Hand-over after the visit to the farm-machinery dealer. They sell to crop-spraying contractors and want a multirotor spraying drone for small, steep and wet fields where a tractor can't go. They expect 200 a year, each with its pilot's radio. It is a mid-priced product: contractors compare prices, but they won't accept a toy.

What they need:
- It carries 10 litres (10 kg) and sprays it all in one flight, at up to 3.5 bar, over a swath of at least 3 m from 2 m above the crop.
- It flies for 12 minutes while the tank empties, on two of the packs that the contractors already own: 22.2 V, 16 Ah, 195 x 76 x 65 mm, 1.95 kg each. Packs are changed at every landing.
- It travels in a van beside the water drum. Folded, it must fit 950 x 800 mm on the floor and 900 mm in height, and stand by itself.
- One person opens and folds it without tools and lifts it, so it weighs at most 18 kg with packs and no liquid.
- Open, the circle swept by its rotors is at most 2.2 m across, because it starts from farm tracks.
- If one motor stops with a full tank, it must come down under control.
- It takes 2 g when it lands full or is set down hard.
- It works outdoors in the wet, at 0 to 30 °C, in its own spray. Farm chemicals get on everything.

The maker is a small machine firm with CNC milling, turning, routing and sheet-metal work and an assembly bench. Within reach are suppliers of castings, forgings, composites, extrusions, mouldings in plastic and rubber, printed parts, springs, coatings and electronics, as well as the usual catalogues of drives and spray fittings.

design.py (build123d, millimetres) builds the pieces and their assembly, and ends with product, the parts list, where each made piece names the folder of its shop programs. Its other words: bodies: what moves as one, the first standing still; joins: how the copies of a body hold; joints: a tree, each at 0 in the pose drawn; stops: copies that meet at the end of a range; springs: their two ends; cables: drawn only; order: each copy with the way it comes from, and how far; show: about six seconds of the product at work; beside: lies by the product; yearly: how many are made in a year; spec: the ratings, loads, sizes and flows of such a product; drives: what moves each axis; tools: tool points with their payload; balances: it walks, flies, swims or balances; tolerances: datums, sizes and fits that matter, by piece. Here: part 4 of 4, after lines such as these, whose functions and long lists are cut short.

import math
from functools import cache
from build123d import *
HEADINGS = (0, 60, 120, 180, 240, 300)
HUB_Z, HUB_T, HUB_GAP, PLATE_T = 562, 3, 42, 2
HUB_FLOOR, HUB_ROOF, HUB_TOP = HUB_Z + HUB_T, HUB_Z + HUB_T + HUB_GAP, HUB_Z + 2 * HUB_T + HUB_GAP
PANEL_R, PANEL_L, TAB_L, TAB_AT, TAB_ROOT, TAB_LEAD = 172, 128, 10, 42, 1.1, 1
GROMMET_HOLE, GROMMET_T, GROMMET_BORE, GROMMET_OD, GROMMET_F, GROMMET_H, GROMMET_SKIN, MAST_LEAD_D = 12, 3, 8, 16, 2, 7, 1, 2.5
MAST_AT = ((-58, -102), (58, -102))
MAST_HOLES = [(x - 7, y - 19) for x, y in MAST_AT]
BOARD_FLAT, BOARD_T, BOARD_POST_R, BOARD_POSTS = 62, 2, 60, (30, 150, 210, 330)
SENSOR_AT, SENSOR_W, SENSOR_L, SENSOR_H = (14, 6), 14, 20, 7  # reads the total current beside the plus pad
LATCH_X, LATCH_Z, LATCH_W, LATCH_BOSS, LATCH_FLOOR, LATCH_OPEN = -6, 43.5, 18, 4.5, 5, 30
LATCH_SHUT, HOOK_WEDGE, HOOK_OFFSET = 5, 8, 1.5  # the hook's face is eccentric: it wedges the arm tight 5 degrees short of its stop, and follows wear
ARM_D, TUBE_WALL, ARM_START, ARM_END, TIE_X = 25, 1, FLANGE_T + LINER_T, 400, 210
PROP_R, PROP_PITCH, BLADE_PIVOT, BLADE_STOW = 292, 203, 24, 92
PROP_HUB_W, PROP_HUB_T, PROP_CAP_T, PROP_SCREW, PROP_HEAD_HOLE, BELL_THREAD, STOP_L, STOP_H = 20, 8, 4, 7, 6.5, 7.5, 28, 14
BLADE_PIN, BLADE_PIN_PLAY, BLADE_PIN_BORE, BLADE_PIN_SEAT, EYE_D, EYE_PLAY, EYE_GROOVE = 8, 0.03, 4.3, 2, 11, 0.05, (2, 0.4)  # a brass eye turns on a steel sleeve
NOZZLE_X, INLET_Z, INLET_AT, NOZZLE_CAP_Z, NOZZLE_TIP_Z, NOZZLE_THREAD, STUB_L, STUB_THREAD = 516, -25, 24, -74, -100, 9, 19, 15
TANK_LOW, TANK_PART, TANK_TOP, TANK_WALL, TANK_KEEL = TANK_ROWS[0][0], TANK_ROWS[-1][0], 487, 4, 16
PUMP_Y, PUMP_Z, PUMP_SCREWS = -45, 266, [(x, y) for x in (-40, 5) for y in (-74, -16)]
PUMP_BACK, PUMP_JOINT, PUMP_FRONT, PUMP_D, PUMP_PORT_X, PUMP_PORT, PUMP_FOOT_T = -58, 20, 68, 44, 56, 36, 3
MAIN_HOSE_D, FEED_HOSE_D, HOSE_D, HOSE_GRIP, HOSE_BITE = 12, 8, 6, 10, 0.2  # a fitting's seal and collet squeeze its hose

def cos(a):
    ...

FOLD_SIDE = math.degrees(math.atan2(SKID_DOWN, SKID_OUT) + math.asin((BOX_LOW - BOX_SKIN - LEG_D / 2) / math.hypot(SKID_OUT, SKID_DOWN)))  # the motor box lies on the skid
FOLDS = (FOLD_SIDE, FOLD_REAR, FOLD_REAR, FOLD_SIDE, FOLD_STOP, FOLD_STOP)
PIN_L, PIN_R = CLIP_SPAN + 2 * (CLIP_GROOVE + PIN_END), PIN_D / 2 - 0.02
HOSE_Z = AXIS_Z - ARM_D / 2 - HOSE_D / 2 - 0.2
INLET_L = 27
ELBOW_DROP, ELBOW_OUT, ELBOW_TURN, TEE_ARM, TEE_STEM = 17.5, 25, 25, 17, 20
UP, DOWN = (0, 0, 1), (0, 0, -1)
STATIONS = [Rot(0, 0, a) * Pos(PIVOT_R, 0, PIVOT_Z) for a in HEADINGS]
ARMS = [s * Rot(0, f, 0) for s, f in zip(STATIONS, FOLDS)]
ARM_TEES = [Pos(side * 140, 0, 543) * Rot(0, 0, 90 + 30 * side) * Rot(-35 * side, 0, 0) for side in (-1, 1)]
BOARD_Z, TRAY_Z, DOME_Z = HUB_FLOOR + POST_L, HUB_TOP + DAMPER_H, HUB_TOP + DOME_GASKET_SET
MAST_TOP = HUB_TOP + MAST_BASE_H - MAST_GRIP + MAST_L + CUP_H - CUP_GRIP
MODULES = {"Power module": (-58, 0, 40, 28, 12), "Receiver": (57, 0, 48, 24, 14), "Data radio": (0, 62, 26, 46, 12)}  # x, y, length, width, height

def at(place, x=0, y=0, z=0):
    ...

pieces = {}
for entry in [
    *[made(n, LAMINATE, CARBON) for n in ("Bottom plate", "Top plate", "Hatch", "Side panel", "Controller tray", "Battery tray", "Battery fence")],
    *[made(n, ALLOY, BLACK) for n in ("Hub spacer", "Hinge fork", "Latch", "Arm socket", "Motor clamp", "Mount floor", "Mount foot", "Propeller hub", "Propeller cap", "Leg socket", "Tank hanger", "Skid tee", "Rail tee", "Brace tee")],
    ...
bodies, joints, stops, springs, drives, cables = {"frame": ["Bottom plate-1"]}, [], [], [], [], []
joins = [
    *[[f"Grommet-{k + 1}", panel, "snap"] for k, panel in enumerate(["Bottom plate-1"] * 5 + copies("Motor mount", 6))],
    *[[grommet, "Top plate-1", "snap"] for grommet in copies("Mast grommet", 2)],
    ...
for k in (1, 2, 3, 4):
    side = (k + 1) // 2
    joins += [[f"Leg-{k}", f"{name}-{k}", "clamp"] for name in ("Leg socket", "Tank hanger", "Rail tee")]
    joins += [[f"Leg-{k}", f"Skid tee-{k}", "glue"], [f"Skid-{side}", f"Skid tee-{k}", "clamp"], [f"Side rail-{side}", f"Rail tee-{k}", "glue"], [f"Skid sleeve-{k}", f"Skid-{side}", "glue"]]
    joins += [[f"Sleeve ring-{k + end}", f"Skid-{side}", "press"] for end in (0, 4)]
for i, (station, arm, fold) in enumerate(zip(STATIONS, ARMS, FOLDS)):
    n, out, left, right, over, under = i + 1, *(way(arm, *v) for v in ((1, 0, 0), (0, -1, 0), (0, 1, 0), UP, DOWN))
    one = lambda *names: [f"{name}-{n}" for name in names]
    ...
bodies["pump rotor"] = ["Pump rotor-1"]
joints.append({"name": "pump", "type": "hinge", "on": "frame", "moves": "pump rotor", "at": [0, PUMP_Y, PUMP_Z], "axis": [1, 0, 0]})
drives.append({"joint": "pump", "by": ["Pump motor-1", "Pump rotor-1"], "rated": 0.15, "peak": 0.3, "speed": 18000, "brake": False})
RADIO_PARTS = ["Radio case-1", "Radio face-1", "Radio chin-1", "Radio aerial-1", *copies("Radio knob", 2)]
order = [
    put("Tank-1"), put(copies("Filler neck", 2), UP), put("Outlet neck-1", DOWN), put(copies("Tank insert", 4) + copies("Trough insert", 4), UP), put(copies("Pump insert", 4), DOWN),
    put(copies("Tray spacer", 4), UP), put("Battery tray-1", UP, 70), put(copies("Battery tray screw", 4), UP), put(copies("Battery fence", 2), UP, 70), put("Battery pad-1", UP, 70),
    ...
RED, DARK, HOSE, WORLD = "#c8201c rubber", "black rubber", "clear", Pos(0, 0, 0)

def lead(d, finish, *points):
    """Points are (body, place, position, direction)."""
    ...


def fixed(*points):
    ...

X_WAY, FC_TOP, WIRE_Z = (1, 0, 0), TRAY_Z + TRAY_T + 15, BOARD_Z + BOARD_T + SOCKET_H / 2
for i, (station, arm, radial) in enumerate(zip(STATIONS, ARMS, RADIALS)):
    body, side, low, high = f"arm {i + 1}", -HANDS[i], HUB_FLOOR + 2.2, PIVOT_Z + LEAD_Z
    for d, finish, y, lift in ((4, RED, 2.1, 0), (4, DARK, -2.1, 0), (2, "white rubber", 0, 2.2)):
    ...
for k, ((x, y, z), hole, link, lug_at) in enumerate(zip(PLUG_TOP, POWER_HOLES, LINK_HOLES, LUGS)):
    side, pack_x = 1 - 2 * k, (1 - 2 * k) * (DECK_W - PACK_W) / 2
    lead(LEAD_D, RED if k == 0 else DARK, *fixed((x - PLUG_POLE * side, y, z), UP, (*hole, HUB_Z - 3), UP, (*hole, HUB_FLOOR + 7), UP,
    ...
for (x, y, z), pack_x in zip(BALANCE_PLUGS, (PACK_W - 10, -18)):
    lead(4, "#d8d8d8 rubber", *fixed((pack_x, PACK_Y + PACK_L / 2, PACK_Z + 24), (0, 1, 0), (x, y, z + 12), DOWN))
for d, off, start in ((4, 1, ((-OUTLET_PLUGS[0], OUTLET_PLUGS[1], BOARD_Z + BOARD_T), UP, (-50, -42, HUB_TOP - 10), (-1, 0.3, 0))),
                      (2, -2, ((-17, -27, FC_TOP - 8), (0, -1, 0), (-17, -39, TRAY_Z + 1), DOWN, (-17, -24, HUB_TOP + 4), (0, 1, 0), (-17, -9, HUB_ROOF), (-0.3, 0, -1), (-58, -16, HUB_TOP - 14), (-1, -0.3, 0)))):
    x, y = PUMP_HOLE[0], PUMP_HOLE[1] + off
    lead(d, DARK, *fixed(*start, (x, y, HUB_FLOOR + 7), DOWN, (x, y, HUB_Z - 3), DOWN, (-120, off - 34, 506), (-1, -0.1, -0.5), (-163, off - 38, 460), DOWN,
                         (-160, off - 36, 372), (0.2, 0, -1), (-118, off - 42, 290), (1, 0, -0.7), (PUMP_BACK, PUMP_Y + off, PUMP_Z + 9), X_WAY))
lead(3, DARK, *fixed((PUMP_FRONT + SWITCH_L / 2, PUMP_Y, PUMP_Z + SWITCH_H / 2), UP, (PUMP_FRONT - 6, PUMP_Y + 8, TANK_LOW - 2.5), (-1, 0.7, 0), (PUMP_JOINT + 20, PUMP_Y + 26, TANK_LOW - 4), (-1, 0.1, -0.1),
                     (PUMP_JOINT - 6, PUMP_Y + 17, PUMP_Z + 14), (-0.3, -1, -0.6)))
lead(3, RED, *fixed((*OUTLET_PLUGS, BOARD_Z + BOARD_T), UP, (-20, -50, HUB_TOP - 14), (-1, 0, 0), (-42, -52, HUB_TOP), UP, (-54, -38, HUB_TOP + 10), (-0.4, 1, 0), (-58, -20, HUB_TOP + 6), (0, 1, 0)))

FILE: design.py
lead(2, DARK, *fixed((SENSOR_AT[0], 27, FC_TOP - 8), (0, 1, 0), (SENSOR_AT[0], 39, TRAY_Z + 1), DOWN, (SENSOR_AT[0], 26, HUB_TOP + 4), (0, -1, 0), (SENSOR_AT[0], 13, HUB_TOP - 3), DOWN,
                      (*SENSOR_AT, BOARD_Z + BOARD_T + SENSOR_H), DOWN))
for (x, y, _, _, h), port in zip(MODULES.values(), ((-14, 10), (14, 10), (0, 18))):
    lead(2, DARK, *fixed((x, y, HUB_TOP + h), UP, ((x + port[0]) / 2, (y + port[1]) / 2, FC_TOP + 16), (port[0] - x, port[1] - y, 0), (*port, FC_TOP), DOWN))
for (x, y), hole, off, side in zip(MAST_AT, MAST_HOLES, (22, 13), (-1, 1)):
    lead(MAST_LEAD_D, DARK, *fixed((x - off, y + off / 3, MAST_TOP), DOWN, (x - 3, y - 4, HUB_TOP + 58), (0.1, -0.15, -1), (*hole, HUB_TOP), DOWN, (side * 50, -88, HUB_TOP - 20), (-0.2 * side, 1, 0),
                           (side * 42, -53, HUB_TOP), UP, (side * 46, -30, FC_TOP - 4), (-0.2 * side, 1, 0.3), (side * 20, -10, FC_TOP - 7), (-side, 0, 0)))
lead(2.5, DARK, *fixed((0, PANEL_R + 4, HUB_Z + 12), DOWN, (40, PANEL_R + 8, HUB_Z - 6), X_WAY, (66, PANEL_R + 9, HUB_Z + 14), (0.1, -0.3, 1), (66, PANEL_R - 2, HUB_Z + 24), (-0.8, -1, 0.3), (50, PANEL_R - 2.4, HUB_Z + 30), (-1, 0, 0.2),
                       (28, PANEL_R - 2.4, HUB_Z + 34), (-1, 0, 0.2), (14, 152, HUB_TOP - 9), (0.1, -1, 0), (46, 114, HUB_TOP - 9), (0.6, -1, 0), (56, 80, HUB_TOP), (0, -0.5, 1), (40, 56, FC_TOP + 6), (-0.7, -1, 0.2), (12, 20, FC_TOP), DOWN))

# The 6 x 4 hoses from the branch tees down the arms to the four nozzles bend with the hinges, so they stand among the cables
# Each passes its hinge at the end of the pin, so that it is as long as the level arm needs, with some slack.
HOSE_BY = PIN_L / 2 + HOSE_D
for i, tee_place, side, flank in ((0, ARM_TEES[1], -1, -1), (1, ARM_TEES[1], 1, -1), (2, ARM_TEES[0], 1, 1), (3, ARM_TEES[0], -1, 1)):
    body, arm = f"arm {i + 1}", ARMS[i]
    past = [(body, arm, (392, 28, 12), X_WAY), (body, arm, (420, 27, 4), (1, -0.2, -0.8))] if FOLDS[i] == FOLD_SIDE else [(body, arm, (360, 0, -2), (1, 0, -0.15))]
    inside_leg = fixed((math.copysign(104, cos(HEADINGS[i])), 70, 540), (0, 1, 0)) + [("frame", STATIONS[i], (-36, flank * (HOSE_BY + 4), -8), (1, -0.25 * flank, 0.15))] if side > 0 else []
    lead(HOSE_D, HOSE, ("frame", tee_place, (side * (TEE_ARM + 5), 0, 0), (side, 0, 0)), *inside_leg, ("frame", STATIONS[i], (7, flank * HOSE_BY, -3), (1, 0, -0.35)), (body, arm, (66, flank * HOSE_BY, 14), X_WAY),
         (body, arm, (150, flank * 4, HOSE_Z - 2), (1, -0.15 * flank, 0)), (body, arm, (TIE_X, 0, HOSE_Z), X_WAY), *past, (body, arm, (NOZZLE_X - INLET_AT - INLET_L - 5, 0, INLET_Z), X_WAY))

ROTORS = range(1, 7)

product = {
    "name": "Folding agricultural spraying hexacopter drone, 10 litres",
    "yearly": 200,
    "pieces": pieces, "bodies": bodies, "joins": joins, "joints": joints, "stops": stops, "springs": springs, "drives": drives, "cables": cables, "order": order,
    "tools": [{"on": "Tank-1", "at": [0, 0, TANK_LOW + 90], "payload_kg": 10}],
    # Both sleeves enter the cap at once, and bear on it under the blades' pull.
    "tolerances": {
        "Propeller cap": {"datums": [[0, 0, 0]], "features": [{"at": [0, y, BLADE_PIN_SEAT / 2], "size": "H8", "position": 0.02} for y in (-BLADE_PIVOT, BLADE_PIVOT)]},
        "Propeller hub": {"datums": [[PROP_HUB_W / 2, 0, 0]], "features": [{"at": [0, y, PROP_HUB_T - BLADE_PIN_SEAT / 2], "size": "H8", "position": 0.02} for y in (-BLADE_PIVOT, BLADE_PIVOT)]},
    },
    "balances": True,
    "beside": RADIO_PARTS,
    "show": [
        {"move": {f"latch {n}": LATCH_OPEN for n in ROTORS}, "seconds": 0.4},
        {"move": {f"fold {n}": round(FOLDS[n - 1], 2) for n in ROTORS}, "seconds": 1.8},
        {"move": {f"latch {n}": LATCH_SHUT for n in ROTORS}, "seconds": 0.3},
        {"move": {f"blade {n}{letter}": BLADE_STOW for n in ROTORS for letter in "ab"}, "seconds": 1},
        {"move": {**{f"rotor {n}": 1440 for n in ROTORS}, "pump": 1440}, "seconds": 3, "steady": True},
    ],
    # Watts and rpm are those of hovering with the tank three quarters full. The tank bears liquid, packs and pump, 16 kg, at 2 g.
    "spec": {"grams": 14900, "volts": 44.4, "watts": 2900, "run_hours": 0.2, "use": "outdoor, wet", "celsius": [0, 30], "rpm": 4000,
             "loads": [{"joint": "fold 5", "newton_metres": 37}, {"on": "Tank-1", "newtons": 310, "way": [0, 0, -1], "at": [0, 0, TANK_LOW]}],
             "flows": [{"of": "water", "bar": 3.5, "in": [PUMP_PORT_X, PUMP_Y - PUMP_PORT / 2, PUMP_Z], "out": at(tee, TEE_ARM / 2), "bore": 4} for tee in ARM_TEES]},
}
